Subject: Backup power for our rack customers

Hello,

Our customers run small server rooms, and every dip in the mains takes their machines down. We want to offer them a rack-mount online UPS: 6 kVA and 6 kW at 208 V, 50 or 60 Hz, with no gap when the mains fails. We expect to sell 4,000 a year.

It bolts to 19 inch posts to EIA-310 and may take 4U (177.8 mm). It has to pass between posts 450 mm apart, stay within 850 mm in depth and weigh no more than 70 kg. Air at up to 40 °C comes in at the front and must leave at the rear. Some sites mount it near the floor, and others stand it on its left side as a tower. The display must be easy to read in each case.

It should carry full load for at least 2 minutes, and take an external battery pack for longer runs. One person must be able to change the batteries from the front, with ordinary hand tools, while the load runs. Nothing lifted for that may weigh over 20 kg, and a 12 mm test finger must never reach live metal or a moving fan, even with the batteries out.

At the rear we need three L6-30R and two L6-20R outlets, a hard-wired output, and a hard-wired mains inlet through M25 glands. We also need USB, RS-232, RS-485, an emergency-off contact and room for an accessory card.

An overload or a fault inside must leave the load on the mains. With the supply off, nothing dangerous may come back to the mains terminals (IEC 62040-1). The earth bond must be 0.1 Ω or less.

Our works and regular suppliers cover machining, casting, plastics, presswork, welding, sheet metal, winding, board assembly and finishing, and we buy catalogue parts freely.

Regards

The designer's answer:

**What the currents ask for**

Full load is 6,000 W / 208 V = 28.8 A, without a time limit. I allow 400 W of loss and about 330 W for charging, so the mains gives 6,730 / 208 = 32 A; I design for 33 A. The heavy mains wires, and those to the hard-wired output, are AWG8, 8.4 mm², at 4 A/mm² or less.

Sixteen 12 V blocks in series make 192 V. The battery then gives 6,400 / 192 = 33 A, rising to 40 A at a cut-off of 160 V. Two parallel strings of 96 V would use the same blocks but send up to 80 A into the converter, twice the current for its switches and wires.

**One boost stage for mains and battery**

The sine's peak is 208 × 1.414 = 294 V. A half bridge on a bus of ±360 V covers it with 66 V in hand. A full bridge would need about half the total bus voltage, but its output return would no longer be tied to the mains return, which complicates the bypass. I take the half bridge.

Thyristors connect either the mains or the battery to the same boost stage. A separate battery converter would repeat 6.4 kW of switches and chokes. On an overload or fault, other thyristors and a relay feed the load from the mains past the converter, behind a fast 50 A fuse.

**Batteries beside the converter, in two modules**

The blocks are 90 × 70 × 101 mm. Under the converter, even lying on their sides, they would leave only about 100 mm of the 4U height, and 120 mm fans would not fit. So a partition divides the case: converter on the left, a battery bay with an opening of 198 × 123 mm on the right.

All sixteen blocks weigh 16 × 1.85 = 29.6 kg, too much for one lift. Two modules of eight hold 14.8 kg of blocks each, and come to about 17 kg with their steel.

**Changing a live battery**

A plug on a loose lead would have to be parted by hand, and could be forgotten. Instead, each module carries a plug in a channel along its lid, and a fixed socket hangs from the bay's roof. Drawing the module forward parts them. In the empty socket, plastic fins start 5 mm ahead of the blades and leave gaps of about 6.5 mm, too narrow for the finger.

One strap-like door holds both modules. After two M4 screws are out, it slides 8 mm left, which frees a tongue from behind the edge of the opening, and then swings 90°.

A module that is more than half out wants to tip. Steel runners 300 mm long lie 1 mm above its lid, while the socket clears the lid by 1.8 mm, so the runners take the load first.

**A display that stays with the door**

On the bezel, the display's cable would have to part each time the bezel came off. I mount it on the door, and the bezel has a 74 mm window round its 70 mm square body. It swivels 90° clockwise for a tower on its left side. It also tilts 12° about its upper edge, so that it faces up when the unit sits low. Both are set with the bezel off.

**Air in a straight line**

A 120 mm fan at the front blows into two pairs of heat sinks, whose fins meet to within 2 mm in the middle. A film hood keeps the air on the fins. The rear fan sits 42 mm further right, to clear the wiring box. At an estimated 150 m³/h, 400 W warms the air by 400 / (0.042 m³/s × 1,140 J/m³K) = 8 K.

On battery at cut-off, each boost sink takes two IGBTs of 35 W, a thyristor of 44 W and a diode of 12 W, together 126 W. At an estimated 0.30 K/W it runs 38 K above the air. The semiconductors sit on 1 mm alumina, and their legs are cranked outward to pass the earthed sink at 5.5 mm.

**How the pieces are made**

- **Case:** a U of 1.5 mm steel forms floor and sides; panels and cover are 1.2 mm. They carry many different holes, so they are punched or laser cut. A brush machine then rounds the edges of the flat sheets to about 0.3 mm on both faces. That costs one more pass, but a square edge under the coat can cut a hand. The chassis then goes back to the punch for the holes of its pressed nuts and standoffs, which need a square edge to grip. Then the sheets are folded and powder coated.
- **Modules:** 8,000 trays and lids a year, with ribs, slots and lanced pegs, suit progressive dies. The sheet is 1 mm galvanised steel.
- **Plastics:** the bezel and display bodies are moulded in flame-retardant PC-ABS, the battery plugs and sockets in PC. They need draft, even walls and rounded roots. The bezel's four hooks need slides.
- **Heat sinks:** one extruded 6063 comb serves all four large sinks. It is sawn to 120 mm and tapped for four or five semiconductors.

**What is bought**

Blocks, fans, wire guards, breakers, outlets, terminal block, 14 × 51 fuses, relays, capacitors, semiconductors, LCD and port sockets come from catalogues. So do the screws, rivets, clinch nuts and standoffs.

**Order of assembly**

1. Weld the brackets to the folded sheets before the powder coat, and press in the nuts and standoffs.
2. Build and solder the boards with their sinks and chokes. Fit fans, outlets, breakers and terminals to their panels, and wire the rear one.
3. Rivet bay and front panel into the chassis, fit the boards, then rivet in the rear panel.
4. Fit the air hood, the fuse and bypass boards and the rest of the wiring.
5. Build the modules and slide them in. Hang the door with its display.
6. Close the cover, add ears and bezel, then test insulation, earth bond and load.

**Check against the brief**

- **6 kVA, 6 kW, 208 V, 50 or 60 Hz, no gap:** to be tested.
- **EIA-310, 4U:** met; 482.6 mm over the ears, hole rows 465.1 mm apart, 175 mm high.
- **450 mm between posts:** met; 444 mm over the rail cleats.
- **850 mm depth:** met; 729 mm from the keys to the emergency-off plug, and about 741 mm with that plug's wire link. Tilting the display adds about 13 mm.
- **70 kg:** met by estimate, at 60 kg.
- **40 °C air, front to rear:** the path is met. I estimate the semiconductors at about 120 °C in steady state; to be tested.
- **Display low down and as a tower:** met for a tower, by 90° of swivel. Whether 12° of tilt makes it easy to read near the floor is to be tested.
- **Standing as a tower:** not shown. The left ear juts out 25 mm and the rail cleat 6 mm, so both must come off. Feet must be drawn, and the tipping angle worked out with them.
- **2 minutes on battery:** 33 A for 2 minutes takes 1.1 Ah of 5.5 Ah, but at a very high rate; to be tested.
- **External pack:** met, by a keyed 50 A socket at the rear, for 40 A at cut-off.
- **Battery change by one person, 20 kg:** met for mass, at about 17 kg, with a screwdriver. The change under load is to be tested. Safe handling is missed: nothing catches a module at the end of its way out, so its whole weight can drop on the person. Before release, each module needs a catch that holds it until both hands carry it, tried at full weight. Its form has to be worked out: the runners let a module's rear rise by only 1 mm, too little to hook it as it tips, and the opening leaves only 1.5 mm beside it.
- **12 mm finger:** met by size. The front mesh has openings of 8.5 × 7 mm, the guards leave 5.6 mm between rings over the blades, the pack socket has slits of 4.5 mm, and the empty battery sockets leave gaps of about 6.5 mm.
- **Outlets, hard-wired output and inlet, M25 glands:** met, with three L6-30R, two L6-20R and a terminal block for both lines; the wiring cover has two holes ready for the glands.
- **USB, RS-232, RS-485, emergency-off, card:** met in fittings; function to be tested.
- **Load kept on mains after a fault:** to be tested.
- **No backfeed:** missed as laid out. Two relays part the mains, but on the input board the copper on either side of each open contact lies only about 0.35 mm apart, where 2.5 mm is needed. That copper must be redrawn before release, and the air gap inside the open relays, which their rating of 50 A and 277 V doesn't give, checked against IEC 62040-1.
- **Earth bond 0.1 Ω:** to be tested. Rivets and bare screw seats bond the panels, and each outlet has an earth stud of its own.

The model doesn't have three changes yet: it still lacks the module catches and the tower's feet, and still has the narrow copper gaps on the input board.

One smaller compromise remains: the rear fan comes out only after the card cage is unscrewed.

design.py (build123d, millimetres) builds the pieces and their assembly, and ends with product, the parts list, where each made piece names the folder of its shop programs. Its other words: bodies: what moves as one, the first standing still; joins: how the copies of a body hold; joints: a tree, each at 0 in the pose drawn; after: joints that move first; holds_by: the pair that keeps a setting, or hand, or load; stops: copies that meet at the end of a range; order: each copy with the way it comes from, and how far; show: about six seconds of the product at work; comes_out: pulls right out; bends: pressed aside as the other moves; in_place: wound, tied or threaded where it sits; limbs: a latch, tab or flap that bends as part of its piece; yearly: how many are made in a year; spec: the ratings, loads, sizes and flows of such a product; turn: leaves its place by turning; drives: what moves each axis; tools: tool points with their payload; harnesses: wires and cables with their ends, holds and runs, cut to length. Part 1 of 6:

FILE: design.py
"""Rack-mount online UPS, 6 kVA, 208 V, 4U, with two hot-swap battery modules.

The case's sheets and the door share one datum: the middle of the front panel's lower edge.
The bezel, the display, a battery module, a fan and each board have a datum of their own.
"""
import math
from itertools import accumulate, pairwise

from build123d import *


LEFT, RIGHT, FRONT, BACK, DOWN, UP = (-1, 0, 0), (1, 0, 0), (0, -1, 0), (0, 1, 0), (0, 0, -1), (0, 0, 1)
BOTH = (-1, 1)
STANDING = (Align.CENTER, Align.CENTER, Align.MIN)
HANGING = (Align.CENTER, Align.CENTER, Align.MAX)

# Fasteners, by thread size
CLEARANCE = {3: 3.4, 4: 4.5, 5: 5.5}
PAN_HEAD = {2.2: (4.2, 1.8), 3: (5.6, 2.4), 4: (8, 3.1), 4.8: (9.1, 4), 5: (9.5, 3.7)}
NUT, NUT_COLLAR = {3: (5.5, 2.4), 5: (8, 4.7)}, (7.5, 1.5)
LOCK_WASHER = {3: (7, 3.2, 0.6), 4: (9, 4.3, 1)}  # DIN 6796, flat as tightened
CLINCH_HOLE, CLINCH_BODY = {3: 4.2, 4: 5.4, 5: 6.4}, {4: 7.9, 5: 8.7}
COLLAR_H = 1.1
FLUSH_HOLE, FLUSH_HEAD = 3.3, 5
RIVET_D, RIVET_HEAD = 3.2, 4.7
SHOULDER_D, SHOULDER_HOLE, SHOULDER_THREAD, WAVE_T = 4, 4.2, 3.5, 0.5
PRESS_FIT, BARB, ROOT_R = 0.08, 0.4, 0.6
SHUT_OFF = 3  # degrees of lean where a mould's halves shut on each other
KNURL_FIT = 0.03  # on a knurled pin's plain diameter; the raised knurl that grips is not drawn

# Case
WIDTH, HEIGHT, DEPTH = 432, 174, 683
CHASSIS_T, T = 1.5, 1.2  # sheet gauges
SIDE, MID = WIDTH / 2, HEIGHT / 2
INSIDE, CEILING, REAR = SIDE - CHASSIS_T, HEIGHT - T, DEPTH - T
WALL_H = HEIGHT - 1
RELIEF, SEAM = 3, 0.2
FRONT_FLANGE, REAR_FLANGE, COVER_FLANGE = 20, 22, 22
COVER_TONGUES, TONGUE_TUCK, JOGGLE = ((24.5, 131), (181, 207)), 8, 6  # the joggle is long enough for the brake
COVER_SCREW_Y, COVER_SCREW_Z = (189, 376, 520), 160
TOP_SCREW_X, TOP_SCREW_Y = 14.5, (212, 488)
CATCH_RISE, CATCH_H, CATCH_X, CATCH_Y = 45, 25, 210, (11, 18)
LABEL, LABEL_AT, LABEL_T = (160, 180), (-87, 140), 0.2
SERIAL_LABEL, SERIAL_AT = (13.5, 35), (-183, 24.5)

# Rack ears and rail cleats; the ears' holes are those of EIA-310 for 4U
RACK_W, RACK_HOLES, RACK_RISES, RACK_SLOT = 482.6, 465.1, (50.8, 66.7), (10, 6.8)
EAR_T, EAR_H, EAR_Y, EAR_STEP = 2, 175, (-11, 90), (18, 4)
EAR_HOLES = ((48, 74), (78, 50.5))
CLEAT, CLEAT_FLOOR, CLEAT_T, CLEAT_DISH = (60, 76), (38, 54, 2), 2, 4  # the dish is as deep as one blow forms true
CLEAT_Y, CLEAT_Z, CLEAT_HOLES = 445, 41.5, (20, 34)

# Battery bay
BAY_X, BAY_Z, BAY_CORNER_D = (8, 206), (27, 150), 3
FLOOR_Z, ROOF_Z, BAY_Y = 28, 151, (24, 593)
BAY_MID = sum(BAY_X) / 2
PARTITION_X, PARTITION_FLANGE, PARTITION_TAB = 7, 19, (43, 79)
PARTITION_RIVET_RISE = 71.5
CABLE_WAYS, CABLE_WAY_W = (98, 165), 40  # for the signals, and for the battery's leads
EDGING, EDGING_T = (3.2, 4), 1  # on the lower edge of each cable way
BAY_VENT, BAY_VENTS, BAY_VENT_PITCH, BAY_VENT_Z = (3, 20), 18, 10, 132  # the rear fan draws the battery's gas off through them
GUIDE_Y, GUIDE_L, GUIDE_H, STOP_H = (60, 290, 520), 24, 8, 30
BEARER_W, BEARER_FOOT = 50, 15
ROOF_FLANGE, ROOF_FOOT_Z, ROOF_GROMMET_Y, ROOF_GROMMET_D = 17, (74, 96), 116, 14.3
ROOF_TAB_AT, ROOF_TAB_H = (618, 106), 18  # the rivet that ties the bay's back wall to the side
RUNNER, RUNNER_Y, RUNNER_LEAD_IN = (10, 300, 3), 5, 60  # over each ridge of the lids: a module that tips bears on them, and not on its socket

# Fans: 120 mm frames, holes on a square of 105
FAN, FAN_L, FAN_HOLES, FAN_BORE, FAN_HUB, FAN_BLADES = 120, 38, 105, 116, 54, 7
ROTOR_Z, FAN_SHAFT, FAN_BUSH = (3, 32), 4, (12, 2.5)
BLADE_ROWS = ((21, 27, 54, -2), (34, 34, 41, 0), (46, 39, 34, 1), (53, 34, 31, 2), (57, 20, 30, 3))  # from the axis: reach, chord, pitch angle, sweep
FAN_X, FAN_Z = -104, 64
REAR_FAN_X = -62
GUARD_WIRE, GUARD_RINGS, GUARD_R, GUARD_PITCH = 1.6, 8, 57, 7.2

# Bezel: z runs forward from the front panel. Rows are z, width, height, corner radius
BEZEL_ROWS = ((0, 429, 173, 3), (12, 417, 172, 5), (24, 409, 171, 7), (36, 405, 170, 9))
BEZEL_D, BEZEL_WALL = BEZEL_ROWS[-1][0], 2.5
GROOVE_X, GROOVE_W, GROOVE_D = 115.5, 3, 8
BEZEL_ROOT_R = 0.8  # in the groove's floor, and inside at the roots of the groove and the scoops
SCOOP_X, SCOOP_Z, SCOOP_H, SCOOP_BEVEL = 204.5, 11, 116, 3
HOOK_W, HOOK_T, HOOK_BARB, HOOK_RAMP, HOOK_BEND = 24, 1.6, 1.2, 1.9, 5
MESH, MESH_X, MESH_T = (301, 154), -43.5, 1
MESH_COLUMNS, MESH_ROWS, MESH_WEB, MESH_NECK = 63, 30, 1.1, 2
MESH_STEP = (MESH[0] / MESH_COLUMNS, MESH[1] / MESH_ROWS)
MESH_BLANK, MESH_Z = (309, 162), BEZEL_D - BEZEL_WALL - MESH_T  # its plain margin lies behind the bezel's face
FILTER_T, FRAME_T, FRAME_RIM, FRAME_BAR, FRAME_BAYS = 6, 2.5, 1.6, 3, 6
FRAME_BOSS, FRAME_SCREWS = 4.4, [(135 * k, 80.4 * s) for k in (-1, 0, 1) for s in BOTH]

# Battery door
HINGE_X, HINGE_Y, HINGE_PIN, HINGE_LUG, HINGE_PLAY = -21, -5, 3, 9, 0.2
HOOD_X, HOOD_Y, HOOD_H = (-26, 19), -10, 90
HOOD_TAB_X, HOOD_TAB_H = (-10, 14), 11.5
BRACKET_T, BRACKET_R, END_PLAY = 2, 1.5, 0.4
LUG_RISE = HOOD_H / 2 + END_PLAY + BRACKET_T
PIN_GRIP, PIN_GROOVE = 2 * LUG_RISE + END_PLAY + SEAM, (2.3, 0.65)  # DIN 6799 clip
PIN_HEAD = [(0, 2), (2, 2), (2.5, 1.5), (2.5, 0)]
PIN_SHANK = [(HINGE_PIN / 2, 0), (HINGE_PIN / 2, -PIN_GRIP - 2), (HINGE_PIN / 2 - 0.3, -PIN_GRIP - 2.5), (0, -PIN_GRIP - 2.5)]
DOOR_SCREW_X, DOOR_SCREW_RISE = -4, 52
DOOR_X, DOOR_Y, DOOR_H, DOOR_FLANGE = (37, 199), -5, 80, 7.8  # the flanges stop a module before its plug can part
DOOR_TAIL_X, DOOR_TONGUE, DOOR_TONGUE_Y = -11, (11, 46), T + 0.6
DOOR_SLIDE, DOOR_SWING = 8, 90
DOOR_STOPS, GRIP_PEGS = [(HOOD_X[1] + DOOR_SLIDE + 2, MID + s * 23) for s in BOTH], [(46, MID + s * 15.5) for s in BOTH]
DOOR_PEG, DOOR_PEGS = (4, 0.7), DOOR_STOPS + GRIP_PEGS
DOOR_MARK, DOOR_MARK_AT = (8, 0.3), (85, 60)
SLIDE_PINS, SLIDE_STANDOFF = [(x, s * 28) for x in (12, -6.5) for s in BOTH], (7, 3, DOOR_Y - HOOD_Y - T)
GRIP_X, GRIP_H, GRIP_D = 60, 44, 10
DOOR_CABLE_AT, BUSHING_HOLE = (-7, 102), 9.5

# Display: z runs forward from the door's face. The housing swings out of the base, on pins in arc slots about the base's upper edge
POD_X, POD, POD_R, POD_WALL, POD_GAP, POD_COLLAR = 160, 70, 5, 1.6, 2, 3
BASE_RIM, POD_RIM, RING_T, RING_W, FACE_T = 25.5, 27.3, 2, 2, 1.8
FACE_Z = POD_RIM + RING_T
POD_PIVOT, POD_GUIDES, POD_PIN, POD_TILT = (POD / 2, BASE_RIM), ((25, 14), (-19, 10.5)), 3, 12
POD_BACK, POD_FLOOR = 2.4, 4.2
POD_FOOT_D, POD_BOSS, NAIL_NOTCH = 60, (8, 6), (20, 3)
SKIRT, SKIRT_R = POD - 2 * (POD_WALL + SEAM), POD_R - POD_WALL - SEAM
SKIRT_T, SKIRT_BACK, SKIRT_RIB, DECK_Z = 1.4, 7.5, (3.6, 7), 20
TILT_PAD, TILT_PAD_Z, TILT_PAD_SEAT = (5, 1.6), 13, 1.2
PEG_R, PEG_D, POD_SWIVEL = 18, 9, 90  # clockwise from the front, for a tower that stands on the left wall
POD_SCREWS, DECK_WINDOW = ((-25, 27), (25, 27), (0, -24)), (52, 36)
SCREEN, SCREEN_Y, LCD, LENS = (56, 27), 3, (58, 31, 5.5), (59.5, 31, 0.8)
KEY, KEY_PROUD, KEY_TRAVEL, KEY_FLANGE, KEY_RIM = (23, 5.2), 1.2, 0.8, 1, 1.2
KEYS = {"power": (0, 29), "escape": (-16, -19.5), "enter": (-16, -27.5), "up": (16, -19.5), "down": (16, -27.5)}
MAT, MAT_T = SKIRT - 2 * (SKIRT_T + SEAM), 1
DISPLAY_BOARD = SKIRT - 2 * (SKIRT_T + ROOT_R)  # it lies on the flat of the deck
DOME_WEB, DOME_HOLLOW, PLUNGER, KEY_STEM = (2.5, 1.5, 1), (2.05, 1.3, 0.75), (1.5, 1.4, 1.2), (1.4, 3.6)  # cones: two radii and a height; the web is 0.3 thick
DOME_H = MAT_T + DOME_WEB[2] + PLUNGER[2]
PILL_D, PILL_GAP = 2.2, 0.6  # a key's contact closes before its stroke ends
RING_LAMPS = [(29.5 * s, y) for s in BOTH for y in (-22.5, 22.5)]

# Battery module: y runs back from its face, z up from its underside
MODULE_X, MODULE_Y, MODULE_OUT = (57.5, 156.5), 5, 600
MODULE_W, MODULE_L, MODULE_T = 96, 586, 1
TRAY_Y, TRAY_H = 9, 112
TRAY_RIB, TRAY_RIB_Z = (5.2, 2, 1.2), (19, 80)  # they leave 91.6 for blocks of 90 +- 1
TRAY_RIB_Y = {198: (122, 464), 132: (293,)}  # each long rib is struck in three lengths
TRAY_SLIT, TRAY_SLITS = (5, 1.2), ((87, 88), (99, 88))
BUFFER, BUFFER_Z = (30, 8, 3, BAY_Y[1] - MODULE_Y - MODULE_L), 11
TRAY_IN = MODULE_W / 2 - MODULE_T
LID_SKIRT_Z, CHANNEL_Z, LEDGE_Z, RIDGE_Z, RIDGE_X = 99, 104, 113, 119, (22.5, 40)
RIDGE_MID, LID_JIG_Y = sum(RIDGE_X) / 2, 21
LIP_X, LIP_Y, LIP_Z = 20, -MODULE_T - 0.3, (98, 101.5)  # the lid's lip hooks over the front, against the handle's pull
LID_CATCH_Y, LID_CATCH, LID_CATCH_Z, LID_PEG = (71, 211, 351, 491), (20, 4), 104, (9, 3.5, 0.7)
CAP_H, CAP_FLANGE, CAP_HOLES, CAP_RIB, CAP_RIB_Z = 100, 18, (82, 60), (50, 6, 2.5, 1.2), 58
HANDLE, HANDLE_FOOT, HANDLE_Z, HANDLE_T = (70, 12, 12), 9, 5, 2
BUSHING_Z = 110
BLOCK, BLOCKS, BLOCK_TAB_X, BLOCK_TAB_Y = (90, 70, 101), 8, (31, 39), 12  # 12 V 5.5 Ah, tabs 8 long
LINK_X = BLOCK_TAB_X[0] - 3  # the crimp of an insulated flag lies beyond the tab's tip
END_PAD, TOP_PAD = (84, 70, 10), (520, 12, 5)
LINER_Y, LINER_Z = (16, 583), (CHANNEL_Z - MODULE_T, 110)  # the film in a ridge: its ends, and the lower edges of its inner and outer wall
BLOCK_Y = MODULE_T + END_PAD[2]
STRING_END = BLOCK_Y + BLOCKS * BLOCK[1]
PLUG, PLUG_NOSE, PLUG_STUDS, PLUG_POLES = (36.5, 27, 16.5), (34, 22, 11), (7, 20), 21
PLUG_WALL, PLUG_FLOOR_Z, PLUG_SEAT, PLUG_TROUGH = 1.5, 4.5, 8.4, (9.5, 12)
PLUG_ARCH_R, PLUG_FLUTE, PLUG_FLUTE_Y, PLUG_EYE = 4, (0.8, 1.6), (3, 24), 2.4
PLUG_L, POLE_Z, POLE_X = PLUG[1] + PLUG_NOSE[1], PLUG_FLOOR_Z + PLUG_NOSE[2] / 2, [s * PLUG_POLES / 2 for s in BOTH]
PLUG_FLOOR = (PLUG_NOSE[0] - 2 * PLUG_WALL, PLUG_L - PLUG_WALL)
FORK, FORK_T, FORK_GRIP = (4.2, 18.6, 7.8), 0.8, 0.4  # the plug's contact: inside width, reach to its throat, height
FORK_Y, FORK_ROOT, FORK_NECK, CRIMP = 24.2, 2.5, (PLUG_WALL + 2 * SEAM, 3.4), (8, 6.5)  # its neck, so long and high, lies under a wall of the plug
TONGUE = (3, 14)  # the socket's blade: its top over the pole's middle, and its reach
SOCKET_WALL, SOCKET_PLAY, SOCKET_WELL, SOCKET_STUDS = 2.4, 0.45, (7, 13.4), (59, 71)
SOCKET_GAP, SOCKET_LIFT = 1.2, 1.8  # the module meets its buffer before the plug bottoms, and the runners before its lid meets the socket
SOCKET_Y, SOCKET_WEB = (PLUG[1] + SOCKET_GAP, 77), (PLUG_L + SOCKET_GAP, PLUG_L + SOCKET_GAP + 3)
FENCE_LEAD, FENCE_X, FENCE_T, FENCE_WAYS = 5, 2.75, (1.15, 1.5), (2.2, 8.4)  # finger guards: a fin ahead of each blade, two ribs between them
SOCKET_TOP = ROOF_Z - FLOOR_Z - CHANNEL_Z
FUSE, FUSE_RISE, HOLDER, HOLDER_WALL, LEAD_D = (10.3, 32), 9, (13.6, 38, 14.5), 1.2, 5.5
HOLDER_AT = (RIDGE_MID, STRING_END - 4 - HOLDER[1] / 2, MODULE_T + BLOCK[2])  # on the last block, inside the lined ridge
BATTERY_AMPS = 40  # 6.4 kW at the cut-off of 160 V
LOOP_L, LINK_L, FUSE_LEAD_L, MINUS_L, PLUS_L = 98, (32.5, 82), (100, 65), 44, (140, 143, 143, 115)  # free lengths of the wires

# Boards and converter. Places on a board are measured from its middle
BOARD_T, BOARD_Z, BOARD_HOLE, LEAD_TRIM = 1.6, 10, 3.2, 1.5
POWER_BOARD, RECTIFIER_Y, INVERTER_Y = (200, 240), 168, 414
POWER_HOLES = [(94 * s, y) for s in BOTH for y in (-114, -24, 46, 114)] + [(0, 42)]
INPUT_BOARD, INPUT_Y = (200, 96), 588
INPUT_HOLES = [(94 * s, y) for s in BOTH for y in (-42, 36)] + [(-36, -42), (0, 36)]
WALL_BOARDS = {"Control": (130, 80, 108), "Charger": (200, 100, 288), "Output": (180, 80, 495)}  # on the partition: length, height, y of the middle
WALL_BOARD_FOOT, HOLE_INSET = 68, 6
SNAP_CORNERS, SNAP_HOLE, SNAP_HEAD = {"Control": (-1,), "Charger": BOTH, "Output": (1,)}, 4, 2  # lower corners behind a sink, where no driver reaches, snap on
PORT_BOARD, PORT_AT = (114, 64), (147, 648)
PORT_HOLES = [(51 * s, y) for s in BOTH for y in (-26, 4)]
SLOT_BOARD, SLOT_Y, SLOT_HOLES = (72, 28), 606, ((-24, 9), (24, 9), (-12, -9))  # at the far end of the card cage
SHORT_STANDOFF = 6
REST, SINK_REST, TAB_REST = (12, 8), (0, -70), (-10, 30)  # rubber rests: between the sinks, and behind the output board's tabs
SINK, SINK_BASE, SINK_FINS = (39, 120, 100), 6, (18, 1.5)  # fins: how many, how thick
SINK_X, SINK_Y, SINK_HOLES = 40, -24, 112
SENSOR_Z, SENSOR_LUG_T, SENSOR_D, SENSOR_L = 50, 0.7, 3.6, 15
DEVICE_PITCH, DEVICE_Z, DEVICE_T, PAD_T = {"Rectifier": 24, "Inverter": 28}, 21, 5, 1
PAD_W, PAD_TOP = 23.5, 12  # an insulator stands on the board, and reaches so far above the fixing hole
LEG_PITCH, LEG_D, LEG_HOLE = 5.45, 1.4, 1.6  # TO-247
LEG_ROOT, LEG_OUT, LEG_KNEE = 2.4, 5.2, 16.5  # the legs are cranked outward, so that they pass the sink's foot at 5.5
DEVICE_LEGS = [(LEG_PITCH * k, LEG_OUT) for k in (-1, 0, 1)]
DEVICE_X = SINK_X + PAD_T + LEG_OUT
# On each sink, front to rear. Two IGBTs in parallel share the battery's current in each half of the boost stage
SINK_LOADS = {"Rectifier": ("Fast diode", "IGBT", "IGBT", "Thyristor", "Thyristor"), "Inverter": ("IGBT", "Fast diode", "IGBT", "Thyristor")}
CORE, CORE_WINDING, COIL_GAP = (62, 32, 26), 5, 3
FERRITE, FERRITE_WINDING, FILTER_TAPE, FILTER_ARC = (36, 23, 15), 4, 0.2, 156  # each of a filter choke's two coils is one layer, over so many degrees
FILTER_HEADER, DIVIDER_T = (44, 12, 3), 3  # the plate under a filter choke: width, corner radius, thickness; and its wall between the coils
CHOKE_WIRE, FILTER_WIRE, TAIL_PLAY = 2, 3, 0.3  # a power choke has two wires in hand, a filter coil one; each wire has a hole of its own
CHOKE_HOLE, FILTER_HOLE, TAIL_PAIR, TAIL_ANGLES = CHOKE_WIRE + TAIL_PLAY, FILTER_WIRE + TAIL_PLAY, 3.4, (245, 295)
CHOKE_TAILS = [Vector(CORE[0] / 2 + 3, s * TAIL_PAIR / 2).rotate(Axis.Z, angle) for angle in TAIL_ANGLES for s in BOTH]
FILTER_TAILS = [Vector(FERRITE[0] / 2 + 2, 0).rotate(Axis.Z, angle) for angle in (45, 135, 225, 315)]
DISH_D, DISH_T = 60, 2
CHOKE_H = CORE[2] + 2 * CORE_WINDING + 2 * DISH_T
CHOKES_AT = {"Rectifier": ((-42, 80), (42, 80)), "Inverter": ((-42, 80),)}
FILTERS_AT = {"Input": (22, -10), "Output": (52, 10)}
BUS_CAPACITOR, SNAP_IN, BUS_CAPACITORS_AT = (40, 55), (10, 2), ((-70, -100), (70, -100))
FILM_LEADS, COIL_PINS, LEAD_HOLE = ((0, 18.75), (0, -18.75)), ((-5, 12), (5, 12)), 1.4  # of the film capacitors, and the relays' coils
FILM_CAPACITOR, FILMS_AT = (28, 42, 37), {"Inverter": ((12, 72), (41, 72)), "Input": ((-18, -10),)}
RELAY, RELAY_PINS, RELAY_HOLE = (27, 32, 28), ((-8, -9), (8, -9)), 3.2
RELAYS_AT = {"Inverter": ((73, 66, -90), (73, 96, -90)), "Input": ((-49, 12, 0), (-78, 12, 0)), "Output": ((-22, -12, 180), (-52, -12, 180))}  # with their turn
TAB, TAB_FOOT, TAB_LEGS, TAB_HOLE = (9.5, 12), (12, 4), 7.5, 2.5  # push-on tabs 9.5 x 1.2, DIN 46244
TABS = {
    "Rectifier": {name: (-88, y) for name, y in {"BUS+": -72, "BUS-": -54, "N": -36, "BAT+": -12, "BAT-": 4, "L": 20}.items()},
    "Inverter": {name: (-88, y) for name, y in {"BUS+": -72, "BUS-": -54, "N link": -36, "N": -12, "L": 16, "OUT": 84}.items()},
    "Input": {"L_IN": (86, -12), "N_IN": (86, 6), "L rectifier": (-60, -16), "L bypass": (-60, -34), "N": (-84, -14), "N load": (-84, -28)},
    "Output": {"OUT": (82, 22), "N": (82, 6), "LOAD": (-38, 26), "GROUP1": (-13, 12), "GROUP2": (-60, 12),
               "N_LOAD": (-56, 30), "N_LOAD 1": (-76, 20), "N_LOAD 2": (-78, 4)},
}
AIR_GUIDE_W, AIR_GUIDE_Y, AIR_GUIDE_SKIRT, FILM_T = 112, (64, 536), 42, 0.5  # the front fan lifts out ahead of it
SINK_TOP = BOARD_Z + BOARD_T + SINK[2]

# Fuse board and bypass board: they stand on the rectifier's and the inverter's sinks. Each source comes in on the right
FUSE_BOARD, BYPASS_BOARD, SPACER_H = (100, 124), (100, 76), 15
MAIN_FUSE, MAIN_FUSE_CAP, MAIN_FUSE_Z = (14.3, 51), 13, 12  # IEC 60269 cartridge 14 x 51
FUSE_ROWS = {"Fuse": {"BAT+": -22, "BAT-": 10, "L": 38}, "Bypass": {"L": -13}}
CLIP_T, CLIP_JAW, CLIP_GRIP, CLIP_STOP = 0.6, (13, 24), 0.2, (26.4, 2.6)  # along the fuse, from its middle; the stop's width
CLIP_LEG_X, CLIP_LEG_Y, CLIP_LEG_W = (10.8, 25.7), 3.3, 1.6
POST, POST_X, POST_PAIR = (17.4, 12, 8), 38.5, 13  # the screw terminals
POSTS = {board: {**{name: (-POST_X, y) for name, y in rows.items()}, "MAINS": (POST_X, rows["L"])} for board, rows in FUSE_ROWS.items()}
POSTS["Fuse"] |= {f"STRING{pole} {source}": (POST_X, FUSE_ROWS["Fuse"][f"BAT{pole}"] + s * POST_PAIR / 2)
                  for pole in "+-" for s, source in zip(BOTH, ("modules", "pack"))}

# Charger board
SMALL_SINK, SMALL_SINK_BASE, SMALL_SINK_FINS = (12, 20, 28), 5, (6, 1.5)
SMALL_DEVICE_Z, SMALL_DEVICE_T, SMALL_TAB_T, SMALL_LEGS = 19.3, 4.7, 2.6, [(2.54 * k, 2.9) for k in (-1, 0, 1)]  # TO-220
SMALL_SINKS_AT = {"Charger IGBT": ((16, 2), (50, 2)), "Flyback switch": ((-62, 8),), "Flyback diode": ((-33, -36),)}  # the middle of each face
THIN_TAIL_D, THIN_TAIL_HOLE = 0.8, 1.1
BUCK_CORE, BUCK_WINDING, BUCKS_AT = (27, 14.5, 18), 2.5, ((24, 32), (60, 32))
BUCK_TAILS = [Vector(BUCK_CORE[0] / 2 + 1.5, 0).rotate(Axis.Z, angle) for angle in TAIL_ANGLES]
ETD, ETD_LEG, ETD_WINDOW, ETD_GAP = (29.8, 9.5, 15.8), 9.5, (22.7, 11), 0.4  # half an ETD 29 core, IEC 63093-6
FLYBACK_AT, ETD_Z = (-62, -21), 13
BOBBIN_BORE, BOBBIN_TUBE, BOBBIN_FLANGE, BOBBIN_L, BOBBIN_WALL = 10, 12, 21.6, 21.1, 1  # ETD 29 bobbin
BOBBIN_RAIL, BOBBIN_PIN = (24, 4.2, 3.4), (1, 10)
RAIL_Z, COIL_L = ETD_Z - ETD[1] / 2 - 0.05, BOBBIN_L - 2 * BOBBIN_WALL - 0.4
BOBBIN_PINS = {"primary": [(5.08 * (k - 1.5), 12.7) for k in range(4)], "secondary": [(5.08 * s, -12.7) for s in BOTH]}
BOBBIN_PIN_HOLE, COIL_BUILD = 1.3, (BOBBIN_TUBE, 15.6, 16.8, 20)  # diameters under and over primary, barrier and secondary
COIL_MARGIN = 3.2  # at both ends of both windings: 7 of creepage round the barrier's edge
TURNS_L = COIL_L - 2 * COIL_MARGIN

# The signal cables from the control board to each other board, pin by pin
LINKS = {
    "Rectifier": ["+24V", "GND", "PWM_POS", "PWM_NEG", "FIRE_MAINS", "FIRE_BATTERY", "FAN_PWM", "TACH1", "I_POS", "I_NEG", "NTC1", "V_BUS_POS", "V_MID", "V_BUS_NEG"],
    "Inverter": ["+24V", "GND", "PWM1", "PWM2", "PWM3", "PWM4", "FIRE_BYPASS", "K_BYPASS", "K_INVERTER", "I_INVERTER", "NTC2", "V_INVERTER"],
    "Input": ["+24V", "GND", "K_FEED", "FAN_PWM", "TACH2", "V_LINE", "V_RETURN"],
    "Output": ["+24V", "GND", "K_GROUP1", "K_GROUP2", "I_LOAD", "V_LOAD"],
    "Charger": ["+24V", "+24V", "GND", "GND", "PWM_CHARGE", "I_CHARGE", "V_BAT_POS", "V_BAT_NEG", "HOLD", "STANDBY"],
    "Port": ["+5V", "GND", "USB_TX", "USB_RX", "SERIAL_TX", "SERIAL_RX", "BUS_TX", "BUS_RX", "BUS_SEND", "PACK_SENSE", "EPO"],
    "Display": ["+5V", "GND", "PANEL_TX", "PANEL_RX", "WAKE"],
}
SLOT_LINK = ["+5V", "GND", "RS485_A", "RS485_B"]  # from the port board to the accessory slot
STANDBY_LINK = ["STANDBY", "GND"]  # 24 V from the bypass board to the charger board
CONTROL_HEADERS = {name: f"J{k + 1}" for k, name in enumerate(LINKS)}
# The thin feeds of the charger and the standby supply: every wire is fused at its source, and every second pin stays empty
BUS_TAP, BATTERY_TAP, MAINS_TAP = {1: "TAP+", 3: "N_TAP", 5: "TAP-"}, {1: "CHARGE+", 3: "CHARGE-"}, {1: "L_AUX", 3: "N_AUX"}

# Rear panel: places are x, z
OUTLETS_30, OUTLETS_20 = ((87, 37), (137, 37), (187, 37)), ((137, 100), (187, 100))
OUTLET_FACE, OUTLET_SCREWS, OUTLET_PROUD = 39.7, 51, 2  # NEMA L6-20R and L6-30R
BREAKERS = {50: (37, 37), 30: (37, 100), 20: (87, 100)}  # by rated current: the input, and the two groups of outlets
BREAKER, BREAKER_WINDOW, BREAKER_SCREWS, ROCKER_Z, ROCKER_THROW = (38, 51, 42), (26, 32), 42, -1, 24
PACK_SOCKET_AT, PACK_SOCKET, PACK_SOCKET_SCREWS, PACK_POLES = (45, 150), (36.5, 16, 48), 48, 16
PACK_CHAMBER, PACK_BLADE, PACK_KEY = (13, 11, 22), (9, 2, 12), 3  # for each pole: width, height, length; a cut corner keys the plug
PACK_COVER, PACK_COVER_SCREWS = (41, 36), 27  # it shuts the pack socket until a pack is plugged in
PACK_TAPS = [(s * PACK_SOCKET_SCREWS / 2, 0) for s in BOTH] + [(0, s * PACK_COVER_SCREWS / 2) for s in BOTH]
WIRING_X, WIRING_BOX, WIRING_FLANGE, WIRING_SCREW_RISE = -169, (78, 55, 130), 16, 74
WIRING_Y = REAR - WIRING_BOX[1]
GLAND_HOLE, GLAND_RISE = 25.3, 42  # for M25 cable glands
TERMINAL_X, TERMINAL_PITCH, TERMINAL_NECK, TERMINAL_FLANGE, TERMINAL_SCREWS = -191, 15, (18, 62), 4, 78  # 60 stay free to the right for lugs and bends
EARTH_X, EARTH_RISE = -146, 50  # above and below the rows of the poles
CAGE, CAGE_Z, CAGE_EAR, CAGE_SCREWS = (104, 92, 34), 148, 12.5, 118.5
CAGE_RIB, CAGE_RIB_RISE = (62, 2, 0.8, 2), 4.5
CAGE_FIXINGS = [(s * CAGE_SCREWS / 2, 10) for s in BOTH]  # the cage is unscrewed to lift the rear fan out
SHELF_Z = 143
JACK, USB, STOP_TERMINAL = (16, 21, 13.5), (12, 16.5, 11), (9, 12, 7.5)
STOP_MOUTH, STOP_PLUG, STOP_CLAMP = (7.6, 5.5, 7), (8.5, 11), (2.4, 2, 6)
STOP_PIN, STOP_PINS = 0.8, [(s * 3.81 / 2, STOP_TERMINAL[2] / 2) for s in BOTH]
JACK_X, USB_X, STOP_X = (104, 126, 148), 170, 190
# The usual patterns of right-angle sockets, from each one's middle with its mouth toward +y: pins from 1 on, the screen's solder lugs, pegs
JACK_PINS, PORT_PIN_HOLE = [((k - 3.5) * 1.27, -5 - k % 2 * 2.54) for k in range(8)], 0.9  # RJ45
JACK_LUGS, JACK_LUG_HOLE, JACK_PEGS, JACK_PEG_HOLE = [(7.75 * s, 4.4) for s in BOTH], 1.6, [(11.43 / 2 * s, 1.35) for s in BOTH], 3.25
USB_PINS = ((-1.25, -6.75), (1.25, -6.75), (1.25, -4.75), (-1.25, -4.75))  # USB 2.0 series B: VBUS, D-, D+, ground
USB_LUGS, USB_LUG_HOLE = [(12.04 / 2 * s, USB_PINS[0][1] + 4.71) for s in BOTH], 2.3
POLE_SPOTS = [(0, (k - 1.5) * TERMINAL_PITCH) for k in range(4)]  # load below, mains above
TERMINAL_DEPTH, BREAKER_STUDS, OUTLET_DEPTH, OUTLET_TERMINAL_R, LUG_T = 8, (19, 35), 28, 13, 1.6
BOND_STUD_AT, BOND_PITCH, TIE_MOUNT = (112, 636), 18, (19, 4.5)  # each outlet has an earth stud of its own on the port shelf


def at(x, y, z, way=UP):
    """A place whose z axis points that way, with its y axis upright where it can be."""
    across = Vector(UP).cross(Vector(way)) if way[2] == 0 else Vector(RIGHT)
    return Plane((x, y, z), x_dir=across, z_dir=way).location


def corners(w, h):
    return [(u * w / 2, v * h / 2) for u in BOTH for v in BOTH]


def on(bases, spots=((0, 0),), z=0, way=UP):
    """The places of the spots, at height z, on each of the bases."""
    return [base * at(u, v, z, way) for base in bases for u, v in spots]


def on_walls(spots):
    return [at(s * SIDE, y, z, (s, 0, 0)) for s in BOTH for y, z in spots]


def on_rear(spots):
    return [at(x, DEPTH, z, BACK) for x, z in spots]


def upright_pair(pitch):
    return [(0, s * pitch / 2) for s in BOTH]


# Where the sub-assemblies stand
BEZEL_PLACE = at(0, 0, MID, FRONT)
FILTER_PLACE = BEZEL_PLACE * Pos(MESH_X, 0, MESH_Z - FILTER_T)
POD_PLACE = at(POD_X, DOOR_Y, MID, FRONT)
MODULES = [at(x, MODULE_Y, FLOOR_Z) for x in MODULE_X]
FANS = [at(FAN_X, T, FAN_Z, BACK), at(REAR_FAN_X, REAR - FAN_L, FAN_Z, BACK)]
GUARDS = [at(FAN_X, 0, FAN_Z, FRONT), at(REAR_FAN_X, DEPTH, FAN_Z, BACK)]
CLEATS = on_walls([(CLEAT_Y, CLEAT_Z)])
BOARDS = {
    **{name: at(FAN_X, y, BOARD_Z) for name, y in (("Rectifier", RECTIFIER_Y), ("Inverter", INVERTER_Y), ("Input", INPUT_Y))},
    **{name: at(PARTITION_X - BOARD_Z, y, WALL_BOARD_FOOT + h / 2, LEFT) for name, (_, h, y) in WALL_BOARDS.items()},
    "Fuse": at(FAN_X, RECTIFIER_Y + SINK_Y, SINK_TOP + FILM_T + SPACER_H),
    "Bypass": at(FAN_X, INVERTER_Y + SINK_Y - SINK_HOLES / 4, SINK_TOP + FILM_T + SPACER_H),
    "Port": at(*PORT_AT, SHELF_Z - T + SHORT_STANDOFF),
    "Slot": at(REAR_FAN_X, SLOT_Y, CAGE_Z - CAGE[2] / 2 + BOARD_Z),
    "Display": POD_PLACE * Pos(Z=DECK_Z),
}
BOARD_HOLES = {
    "Rectifier": POWER_HOLES, "Inverter": POWER_HOLES, "Input": INPUT_HOLES, "Port": PORT_HOLES, "Slot": SLOT_HOLES,
    "Fuse": corners(2 * SINK_X - SINK_BASE, SINK_HOLES), "Bypass": corners(2 * SINK_X - SINK_BASE, SINK_HOLES / 2),
    **{name: corners(length - 2 * HOLE_INSET, h - 2 * HOLE_INSET) for name, (length, h, _) in WALL_BOARDS.items()},
}
BOARD_HOLES["Charger"] += upright_pair(WALL_BOARDS["Charger"][1] - 2 * HOLE_INSET)
SNAP_HOLES = {name: [(s * (length / 2 - HOLE_INSET), HOLE_INSET - h / 2) for s in SNAP_CORNERS[name]] for name, (length, h, _) in WALL_BOARDS.items()}
BOARD_HOLES |= {name: [spot for spot in BOARD_HOLES[name] if spot not in snapped] for name, snapped in SNAP_HOLES.items()}
PORT_Z = BOARDS["Port"].position.Z + BOARD_T
STOP_PLACE = at(STOP_X, DEPTH, PORT_Z)
TERMINALS = at(TERMINAL_X, WIRING_Y + T, MID, BACK)
ROCKERS = [place * Rot(X=-ROCKER_THROW / 2) for place in on(on_rear(BREAKERS.values()), z=ROCKER_Z)]
SINKS = [BOARDS[name] * Pos(s * SINK_X, SINK_Y, BOARD_T) * Rot(Z=90 + 90 * s) for name in SINK_LOADS for s in BOTH]
SINK_SPOTS = [(SINK_BASE / 2, s * SINK_HOLES / 2) for s in BOTH]
SINK_FACE = at(0, 0, DEVICE_Z, LEFT)
SINK_FACES = [sink * SINK_FACE for sink in SINKS]
DEVICE_SPOTS = {name: [((k - (len(row) - 1) / 2) * DEVICE_PITCH[name], 0) for k in range(len(row))] for name, row in SINK_LOADS.items()}
SINK_PADS = {k: on([SINK_FACES[k]], DEVICE_SPOTS[name]) for k, name in enumerate(name for name in SINK_LOADS for _ in BOTH)}
SENSOR_SPOT = (0, SENSOR_Z - DEVICE_Z)
SINK_TAPS = {name: [(on([SINK_FACE], [*spots, SENSOR_SPOT]), 7), (on([Location()], SINK_SPOTS, 0, DOWN), 12),
                    (on([Location()], [*SINK_SPOTS, (SINK_BASE / 2, 0)], SINK[2]), 7)] for name, spots in DEVICE_SPOTS.items()}  # M3, with depths
SENSORS = on(SINK_FACES[1::2], [SENSOR_SPOT])
SMALL_SINKS = [BOARDS["Charger"] * Pos(*spot, BOARD_T) * Rot(Z=90) for spots in SMALL_SINKS_AT.values() for spot in spots]
SMALL_FACE, SMALL_FOOT = at(0, 0, SMALL_DEVICE_Z, LEFT), at(SMALL_SINK_BASE / 2, 0, 0, DOWN)
SMALL_TAPS = [([SMALL_FACE], 4.5), ([SMALL_FOOT], 6)]
SMALL_FACES = [sink * SMALL_FACE for sink in SMALL_SINKS]
BUCK_CHOKES = on([BOARDS["Charger"]], BUCKS_AT, BOARD_T)
FLYBACK = BOARDS["Charger"] * Pos(*FLYBACK_AT, BOARD_T)
COIL_AXIS = at(0, 0, ETD_Z, BACK)
BOBBIN_PIN_PLACES = {coil: on([FLYBACK], pins, -BOARD_T - LEAD_TRIM) for coil, pins in BOBBIN_PINS.items()}
FUSE_SEATS = {name: on([BOARDS[name]], [(0, y) for y in rows.values()], BOARD_T) for name, rows in FUSE_ROWS.items()}
FUSE_CLIPS = {name: [seat * Rot(Z=turn) for seat in seats for turn in (0, 180)] for name, seats in FUSE_SEATS.items()}
MAIN_FUSES = on(sum(FUSE_SEATS.values(), []), z=MAIN_FUSE_Z)
POST_PLACES = {name: on([BOARDS[name]], posts.values(), BOARD_T) for name, posts in POSTS.items()}
DEVICE_Y = {name: [SINK_Y + along for along, _ in spots] for name, spots in DEVICE_SPOTS.items()}
CHOKES = [place for name, spots in CHOKES_AT.items() for place in on([BOARDS[name]], spots, BOARD_T)]
FILTER_CHOKES = [BOARDS[name] * Pos(*spot, BOARD_T) for name, spot in FILTERS_AT.items()]
FILTER_CORES = on(FILTER_CHOKES, z=FILTER_HEADER[2])
BUS_CAPACITORS = {name: on([BOARDS[name]], BUS_CAPACITORS_AT, BOARD_T) for name in SINK_LOADS}
FILM_CAPACITORS = {name: on([BOARDS[name]], spots, BOARD_T) for name, spots in FILMS_AT.items()}
RELAYS = {name: [BOARDS[name] * Pos(x, y, BOARD_T) * Rot(Z=turn) for x, y, turn in spots] for name, spots in RELAYS_AT.items()}
TAB_PLACES = {name: on([BOARDS[name]], tabs.values(), BOARD_T) for name, tabs in TABS.items()}
RESTS = {"Floor insulator": on([BOARDS[name] for name in SINK_LOADS], [SINK_REST], -REST[1], DOWN),
         "Partition": on([BOARDS["Output"]], [TAB_REST], T - BOARD_Z, DOWN)}
BLOCK_PLACES = [Pos(0, BLOCK_Y + (k + 0.5) * BLOCK[1], MODULE_T) * Rot(Z=180 * k) for k in range(BLOCKS)]
POD_PINS = [at(s * POD / 2, y, z, (-s, 0, 0)) for y, z in POD_GUIDES for s in BOTH]
TILT_PADS = [at(s * (SKIRT / 2 - TILT_PAD_SEAT), 0, TILT_PAD_Z, (-s, 0, 0)) for s in BOTH]
TRAY_RIBS = {length: [at(s * TRAY_IN, y, z, (-s, 0, 0)) for s in BOTH for z in TRAY_RIB_Z for y in row] for length, row in TRAY_RIB_Y.items()}
LID_PEGS = [at(s * TRAY_IN, y + LID_CATCH[0] / 4, LID_CATCH_Z + SEAM, (s, 0, 0)) for s in BOTH for y in LID_CATCH_Y]
CAP_RIB_PLACE = at(0, MODULE_T, CAP_RIB_Z, BACK)
BUFFERS = [at(x, BAY_Y[1], FLOOR_Z + BUFFER_Z, FRONT) for x in MODULE_X]
CAGE_RIBS = [at(REAR_FAN_X + s * (CAGE[0] / 2 - T), REAR - CAGE[1] / 2 - RELIEF, CAGE_Z + rise, (-s, 0, 0)) for s, rise in corners(2, 2 * CAGE_RIB_RISE)]
MODULE_BUSHINGS = [at(s * RIDGE_MID, TRAY_Y, BUSHING_Z, FRONT) for s in BOTH]
PLUGS = on(MODULES, z=CHANNEL_Z)
BLADE_PLACES = [Pos(x, SOCKET_WEB[0], POLE_Z) for x in POLE_X]
ROOF_BUSHINGS = [at(x + pole, ROOF_GROMMET_Y, ROOF_Z + T) for x in MODULE_X for pole in POLE_X]
RUNNERS = [Pos(x + s * RIDGE_MID, RUNNER_Y, ROOF_Z - RUNNER[2] / 2) for x in MODULE_X for s in BOTH]

# Mounts for the cable ties, by the piece that they stick on
TIES = {
    "Chassis": {f"{use} {k + 1}": at(-INSIDE, y, z, RIGHT) for use, z, row in (("bus", 72, (170, 305)), ("mains", 105, (525, 465, 345))) for k, y in enumerate(row)},
    "Partition": {"display": at(PARTITION_X - T, 24, DOOR_CABLE_AT[1], LEFT),
                  **{f"signals {k + 1}": at(PARTITION_X - T, y, 56, LEFT) for k, y in enumerate((205, 250, 395, 540))}},
    "Bay roof": {name: at(x, y, ROOF_Z + T) for name, (x, y) in {
        "battery": (26, CABLE_WAYS[1]), "link": (BAY_MID, 158), "plus": (BAY_MID, 182), **{f"pack {k + 1}": (55, y) for k, y in enumerate((570, 460, 350, 240))},
        **{f"ports {k + 1}": spot for k, spot in enumerate(((30, CABLE_WAYS[0]), (130, CABLE_WAYS[0]), (190, 170), (190, 310), (190, 450), (135, 570)))}}.items()},
    "Air guide": {name: at(x, y, SINK_TOP + FILM_T) for name, (x, y) in {
        "mains 4": (-135, 305), "mains 5": (-80, 262), "inverter": (FAN_X, 413), "load": (FAN_X, 522)}.items()},
    "Card cage": {name: at(x, y, CAGE_Z - CAGE[2] / 2, DOWN) for name, (x, y) in {"inlet": (-100, 626), "groups": (-24, 604)}.items()},
    "Door": {"door": at(70, DOOR_Y + T, MID + 5, BACK)},
}
TIE_PLACES = {carrier: list(mounts.values()) for carrier, mounts in TIES.items()}

# Where the fasteners sit, by their use: each place is on the face under the head
CASE_RIVETS = {
    "front": on_walls([(9, MID + s * 66.5) for s in BOTH]) + [at(x, 11, 0, DOWN) for x in (-185, -28, 80, 185)],
    "partition": [at(PARTITION_X + 10, y, 0, DOWN) for y in (60, 230, 400, 570)],
    "bay floor": [at(SIDE, y, 16, RIGHT) for y in (130, 364, 560)],
    "bay roof": [at(SIDE, y, 83, RIGHT) for y in (110, 320, 548)] + [at(SIDE, *ROOF_TAB_AT, RIGHT)],
    "rear": on_walls([(DEPTH - 12, MID + s * 73) for s in BOTH]) + [at(x, DEPTH - 12, 0, DOWN) for x in (-170, 10, 162)],
}
PANEL_RIVETS = {
    "partition": [at(0, 0, MID + s * PARTITION_RIVET_RISE, FRONT) for s in BOTH],
    "bay floor": [at(PARTITION_X - T, y, 15, LEFT) for y in (80, 310, 545)],
    "bay roof": [at(PARTITION_X - T, y, ROOF_Z + 10, LEFT) for y in (60, 330, 575)],
}
CAP_RIVETS = [at(s * MODULE_W / 2, TRAY_Y + 4.5, 8, (s, 0, 0)) for s in BOTH]
LID_RIVETS = [at(s * MODULE_W / 2, y, 105.5, (s, 0, 0)) for s in BOTH for y in (TRAY_Y + 4.5, MODULE_L - 25)]
FRONT_RIVETS, MODULE_RIVETS = ({k: [module * p for p in places] for k, module in enumerate(MODULES)} for places in (CAP_RIVETS, LID_RIVETS))
FLUSH_SCREWS = {"sides": on_walls([(y, COVER_SCREW_Z) for y in COVER_SCREW_Y]), "top": [at(TOP_SCREW_X, y, HEIGHT) for y in TOP_SCREW_Y]}
EAR_SEATS = on_walls([(y, MID + s * rise) for y, rise in EAR_HOLES for s in BOTH])
CLEAT_SEATS = on(CLEATS, corners(*CLEAT_HOLES))
DOOR_SEATS = [at(DOOR_SCREW_X, 0, MID + s * DOOR_SCREW_RISE, FRONT) for s in BOTH]
WIRING_COVER_SEATS = on(on_rear([(WIRING_X, MID)]), upright_pair(2 * WIRING_SCREW_RISE))
TERMINAL_SEATS = on([TERMINALS], upright_pair(TERMINAL_SCREWS))
M4_NUTS = {"cleats": on(CLEAT_SEATS, z=-CHASSIS_T, way=DOWN), "door": on(DOOR_SEATS, z=-2 * T, way=DOWN),
           "wiring box": on(WIRING_COVER_SEATS, z=-2 * T, way=DOWN) + on(TERMINAL_SEATS, z=-T, way=DOWN)}
FAN_SCREWS = {use: on([guard], corners(FAN_HOLES, FAN_HOLES), GUARD_WIRE) for use, guard in zip(("front", "rear"), GUARDS)}
BOARD_SEATS = {use: [seat for name in names for seat in on([BOARDS[name]], BOARD_HOLES[name])]
               for use, names in {"floor": ("Rectifier", "Inverter", "Input"), "wall": WALL_BOARDS, "ports": ("Port",), "slot": ("Slot",), "fuses": FUSE_ROWS}.items()}
LONG_STANDOFFS = {use: on(BOARD_SEATS[use], z=-BOARD_Z) for use in ("floor", "wall", "slot")}
SHORT_STANDOFFS = on(BOARD_SEATS["ports"], z=-SHORT_STANDOFF)
SNAP_STANDOFFS = {name: on([BOARDS[name]], spots, -BOARD_Z) for name, spots in SNAP_HOLES.items()}
SLIDE_STANDOFFS = [at(x, HOOD_Y + T, MID + rise, BACK) for x, rise in SLIDE_PINS]
WAVE_WASHERS = [at(x, DOOR_Y + T, MID + rise, BACK) for x, rise in (*SLIDE_PINS, (POD_X, 0))]
SPACERS = on(BOARD_SEATS["fuses"], z=-SPACER_H)
GUIDE_SEATS = [at(FAN_X + s * (SINK_X - SINK_BASE / 2), INVERTER_Y + SINK_Y + SINK_HOLES / 2, SINK_TOP + FILM_T) for s in BOTH]

SHORT_SCREWS = {
    **{use: on(seats, z=BOARD_T) for use, seats in BOARD_SEATS.items()},
    "air guide": GUIDE_SEATS,
    **{("sensor", 2 * k + 1): on([sensor], z=SENSOR_LUG_T) for k, sensor in enumerate(SENSORS)},
    **{("small device", k): on([face], z=SMALL_TAB_T) for k, face in enumerate(SMALL_FACES)},
    "small sinks": on([sink * SMALL_FOOT for sink in SMALL_SINKS], z=BOARD_T),
    "outlets": on(on_rear(OUTLETS_30 + OUTLETS_20), upright_pair(OUTLET_SCREWS)),
    "breakers": on(on_rear(BREAKERS.values()), upright_pair(BREAKER_SCREWS)),
    "pack socket": on(on_rear([PACK_SOCKET_AT]), [(s * PACK_SOCKET_SCREWS / 2, 0) for s in BOTH]),
    "pack cover": on(on_rear([PACK_SOCKET_AT]), upright_pair(PACK_COVER_SCREWS), T),
    "slot cover": on(on_rear([(REAR_FAN_X, CAGE_Z)]), [(s * CAGE_SCREWS / 2, 0) for s in BOTH], T),
    "card cage": on(on_rear([(REAR_FAN_X, CAGE_Z)]), CAGE_FIXINGS),
}
DEVICE_WASHERS = {k: on(pads, z=PAD_T + DEVICE_T) for k, pads in SINK_PADS.items()}
POST_WASHERS = on(sum(POST_PLACES.values(), []), z=POST[2] + LUG_T)
LONG_SCREWS = {
    **{("devices", k): on(washers, z=LOCK_WASHER[3][2]) for k, washers in DEVICE_WASHERS.items()},
    **{("sink", k): on([sink], SINK_SPOTS, -BOARD_T, DOWN) for k, sink in enumerate(SINKS)},
}
M4_SCREWS = {
    "cleats": on(CLEAT_SEATS, z=CLEAT_T),
    "terminals": on(TERMINAL_SEATS, z=TERMINAL_FLANGE),
    "wiring cover": on(WIRING_COVER_SEATS, z=T),
    "posts": on(POST_WASHERS, z=LOCK_WASHER[4][2]),
}
EARTH_STUDS = [at(EARTH_X, WIRING_Y, MID + s * EARTH_RISE, BACK) for s in BOTH]
BOND_STUDS = [Pos(X=k * BOND_PITCH) * at(*BOND_STUD_AT, SHELF_Z, DOWN) for k in range(len(OUTLETS_30 + OUTLETS_20))]
PLUG_STUD_PLACES = {"lids": on(PLUGS, [(0, y) for y in PLUG_STUDS], -MODULE_T), "roof": on(PLUGS, [(0, y) for y in SOCKET_STUDS], SOCKET_TOP + T, DOWN)}
PLUG_NUTS = {"lids": on(PLUG_STUD_PLACES["lids"], z=MODULE_T + PLUG_SEAT), "roof": on(PLUG_STUD_PLACES["roof"], z=T + SOCKET_WALL)}
M5_WASHERS = {"choke tops": on(CHOKES, z=CHOKE_H), "choke feet": on(CHOKES, z=-BOARD_T, way=DOWN), "earth": on(EARTH_STUDS, z=T)}
M5_NUTS = {**{use: on(M5_WASHERS[use], z=1) for use in ("choke feet", "earth")}, "bond": on(BOND_STUDS, z=T + LUG_T)}


# Features that many pieces share

def plane_x(x):
    """Sketches in y and z; extrudes to the right."""
    return Plane.YZ.offset(x)


def plane_y(y):
    """Sketches in x and z; extrudes to the front."""
    return Plane.XZ.offset(-y)


def plane_z(z):
    return Plane.XY.offset(z)


def bent(plane, line, t=T, radius=None):
    """The section of a bent sheet: one face follows the line, and the metal lies to its left. The bends have one inner radius, or each its own."""
    radii = radius if isinstance(radius, list) else [radius or t] * len(line)
    near = [Vector(p) for p in line]
    ways = [(b - a).normalized() for a, b in pairwise(near)]
    lefts = [Vector(-way.Y, way.X) for way in ways]
    far = [p + (a + b) * (t / (1 + a.dot(b))) for p, a, b in zip(near, lefts[:1] + lefts, lefts + lefts[-1:])]
    with BuildSketch(plane) as section:
        Polygon(*near, *far[::-1], align=None)
        for p, q, a, b, r in zip(near[1:], far[1:], ways, ways[1:], radii):
            outer, inner = (p, q) if a.cross(b).Z > 0 else (q, p)
            fillet(section.vertices().sort_by_distance(inner)[0], r)
            fillet(section.vertices().sort_by_distance(outer)[0], r + t)
    return section.sketch


def panel(plane, w, h, r=0, spots=((0, 0),)):
    """Rectangles about the spots, with rounded corners if r is given."""
    with BuildSketch(plane) as sketch:
        with Locations(*spots):
            RectangleRounded(w, h, r) if r else Rectangle(w, h)
    return sketch.sketch


def discs(plane, d, spots=((0, 0),)):
    with BuildSketch(plane) as sketch:
        with Locations(*spots):
            Circle(d / 2)
    return sketch.sketch


def outline(plane, points):
    with BuildSketch(plane) as sketch:
        Polygon(*points, align=None)
    return sketch.sketch


def block(x, y, z, mode=Mode.ADD):
    """A box between two values on each axis."""
    with Locations((sum(x) / 2, sum(y) / 2, sum(z) / 2)):
        Box(*(abs(b - a) for a, b in (x, y, z)), mode=mode)


def pierce(places, d, depth=4):
    with Locations(*places):
        Hole(d / 2, depth)


def countersink(places, head):
    with Locations(*places):
        CounterSinkHole(FLUSH_HOLE / 2, head / 2, depth=2, counter_sink_angle=90)


def tapped_collars(places, under, d=3):
    """Drawn and tapped collars on the far face of a sheet, which lies so far under the screws' heads."""
    with Locations(*on(places, z=-under)):
        Cylinder((d + T) / 2, COLLAR_H, align=HANGING)
        Hole(d / 2, 2)


def emboss(places, w, h, r, rise, t):
    """Flat-topped forms with walls at 45 degrees, raised from the sheet's face at the places."""
    for plane in map(Plane, places):
        for foot, mode in ((plane, Mode.ADD), (plane.offset(-t), Mode.SUBTRACT)):
            extrude(panel(foot, w + 2 * rise, h + 2 * rise, r + rise), rise, taper=45, mode=mode)


# Case

def make_chassis():
    with BuildPart() as chassis:
        extrude(bent(plane_y(DEPTH), [(-SIDE, WALL_H), (-SIDE, 0), (SIDE, 0), (SIDE, WALL_H)], CHASSIS_T), DEPTH)
        for s in BOTH:  # windows for the bezel's hooks
            block((-SIDE, SIDE), CATCH_Y, (MID + s * CATCH_RISE - CATCH_H / 2, MID + s * CATCH_RISE + CATCH_H / 2), Mode.SUBTRACT)
        countersink(sum(CASE_RIVETS.values(), []), RIVET_HEAD)
        countersink(FLUSH_SCREWS["sides"], FLUSH_HEAD)
        pierce(EAR_SEATS, CLINCH_HOLE[5])
        pierce([at(-SIDE, COVER_SCREW_Y[0], HEIGHT - COVER_SCREW_Z, LEFT)], CLEARANCE[3])  # for the foot of the tower kit
        pierce(CLEAT_SEATS, CLINCH_HOLE[4])
        pierce(LONG_STANDOFFS["floor"], CLINCH_HOLE[3])
    return chassis.part
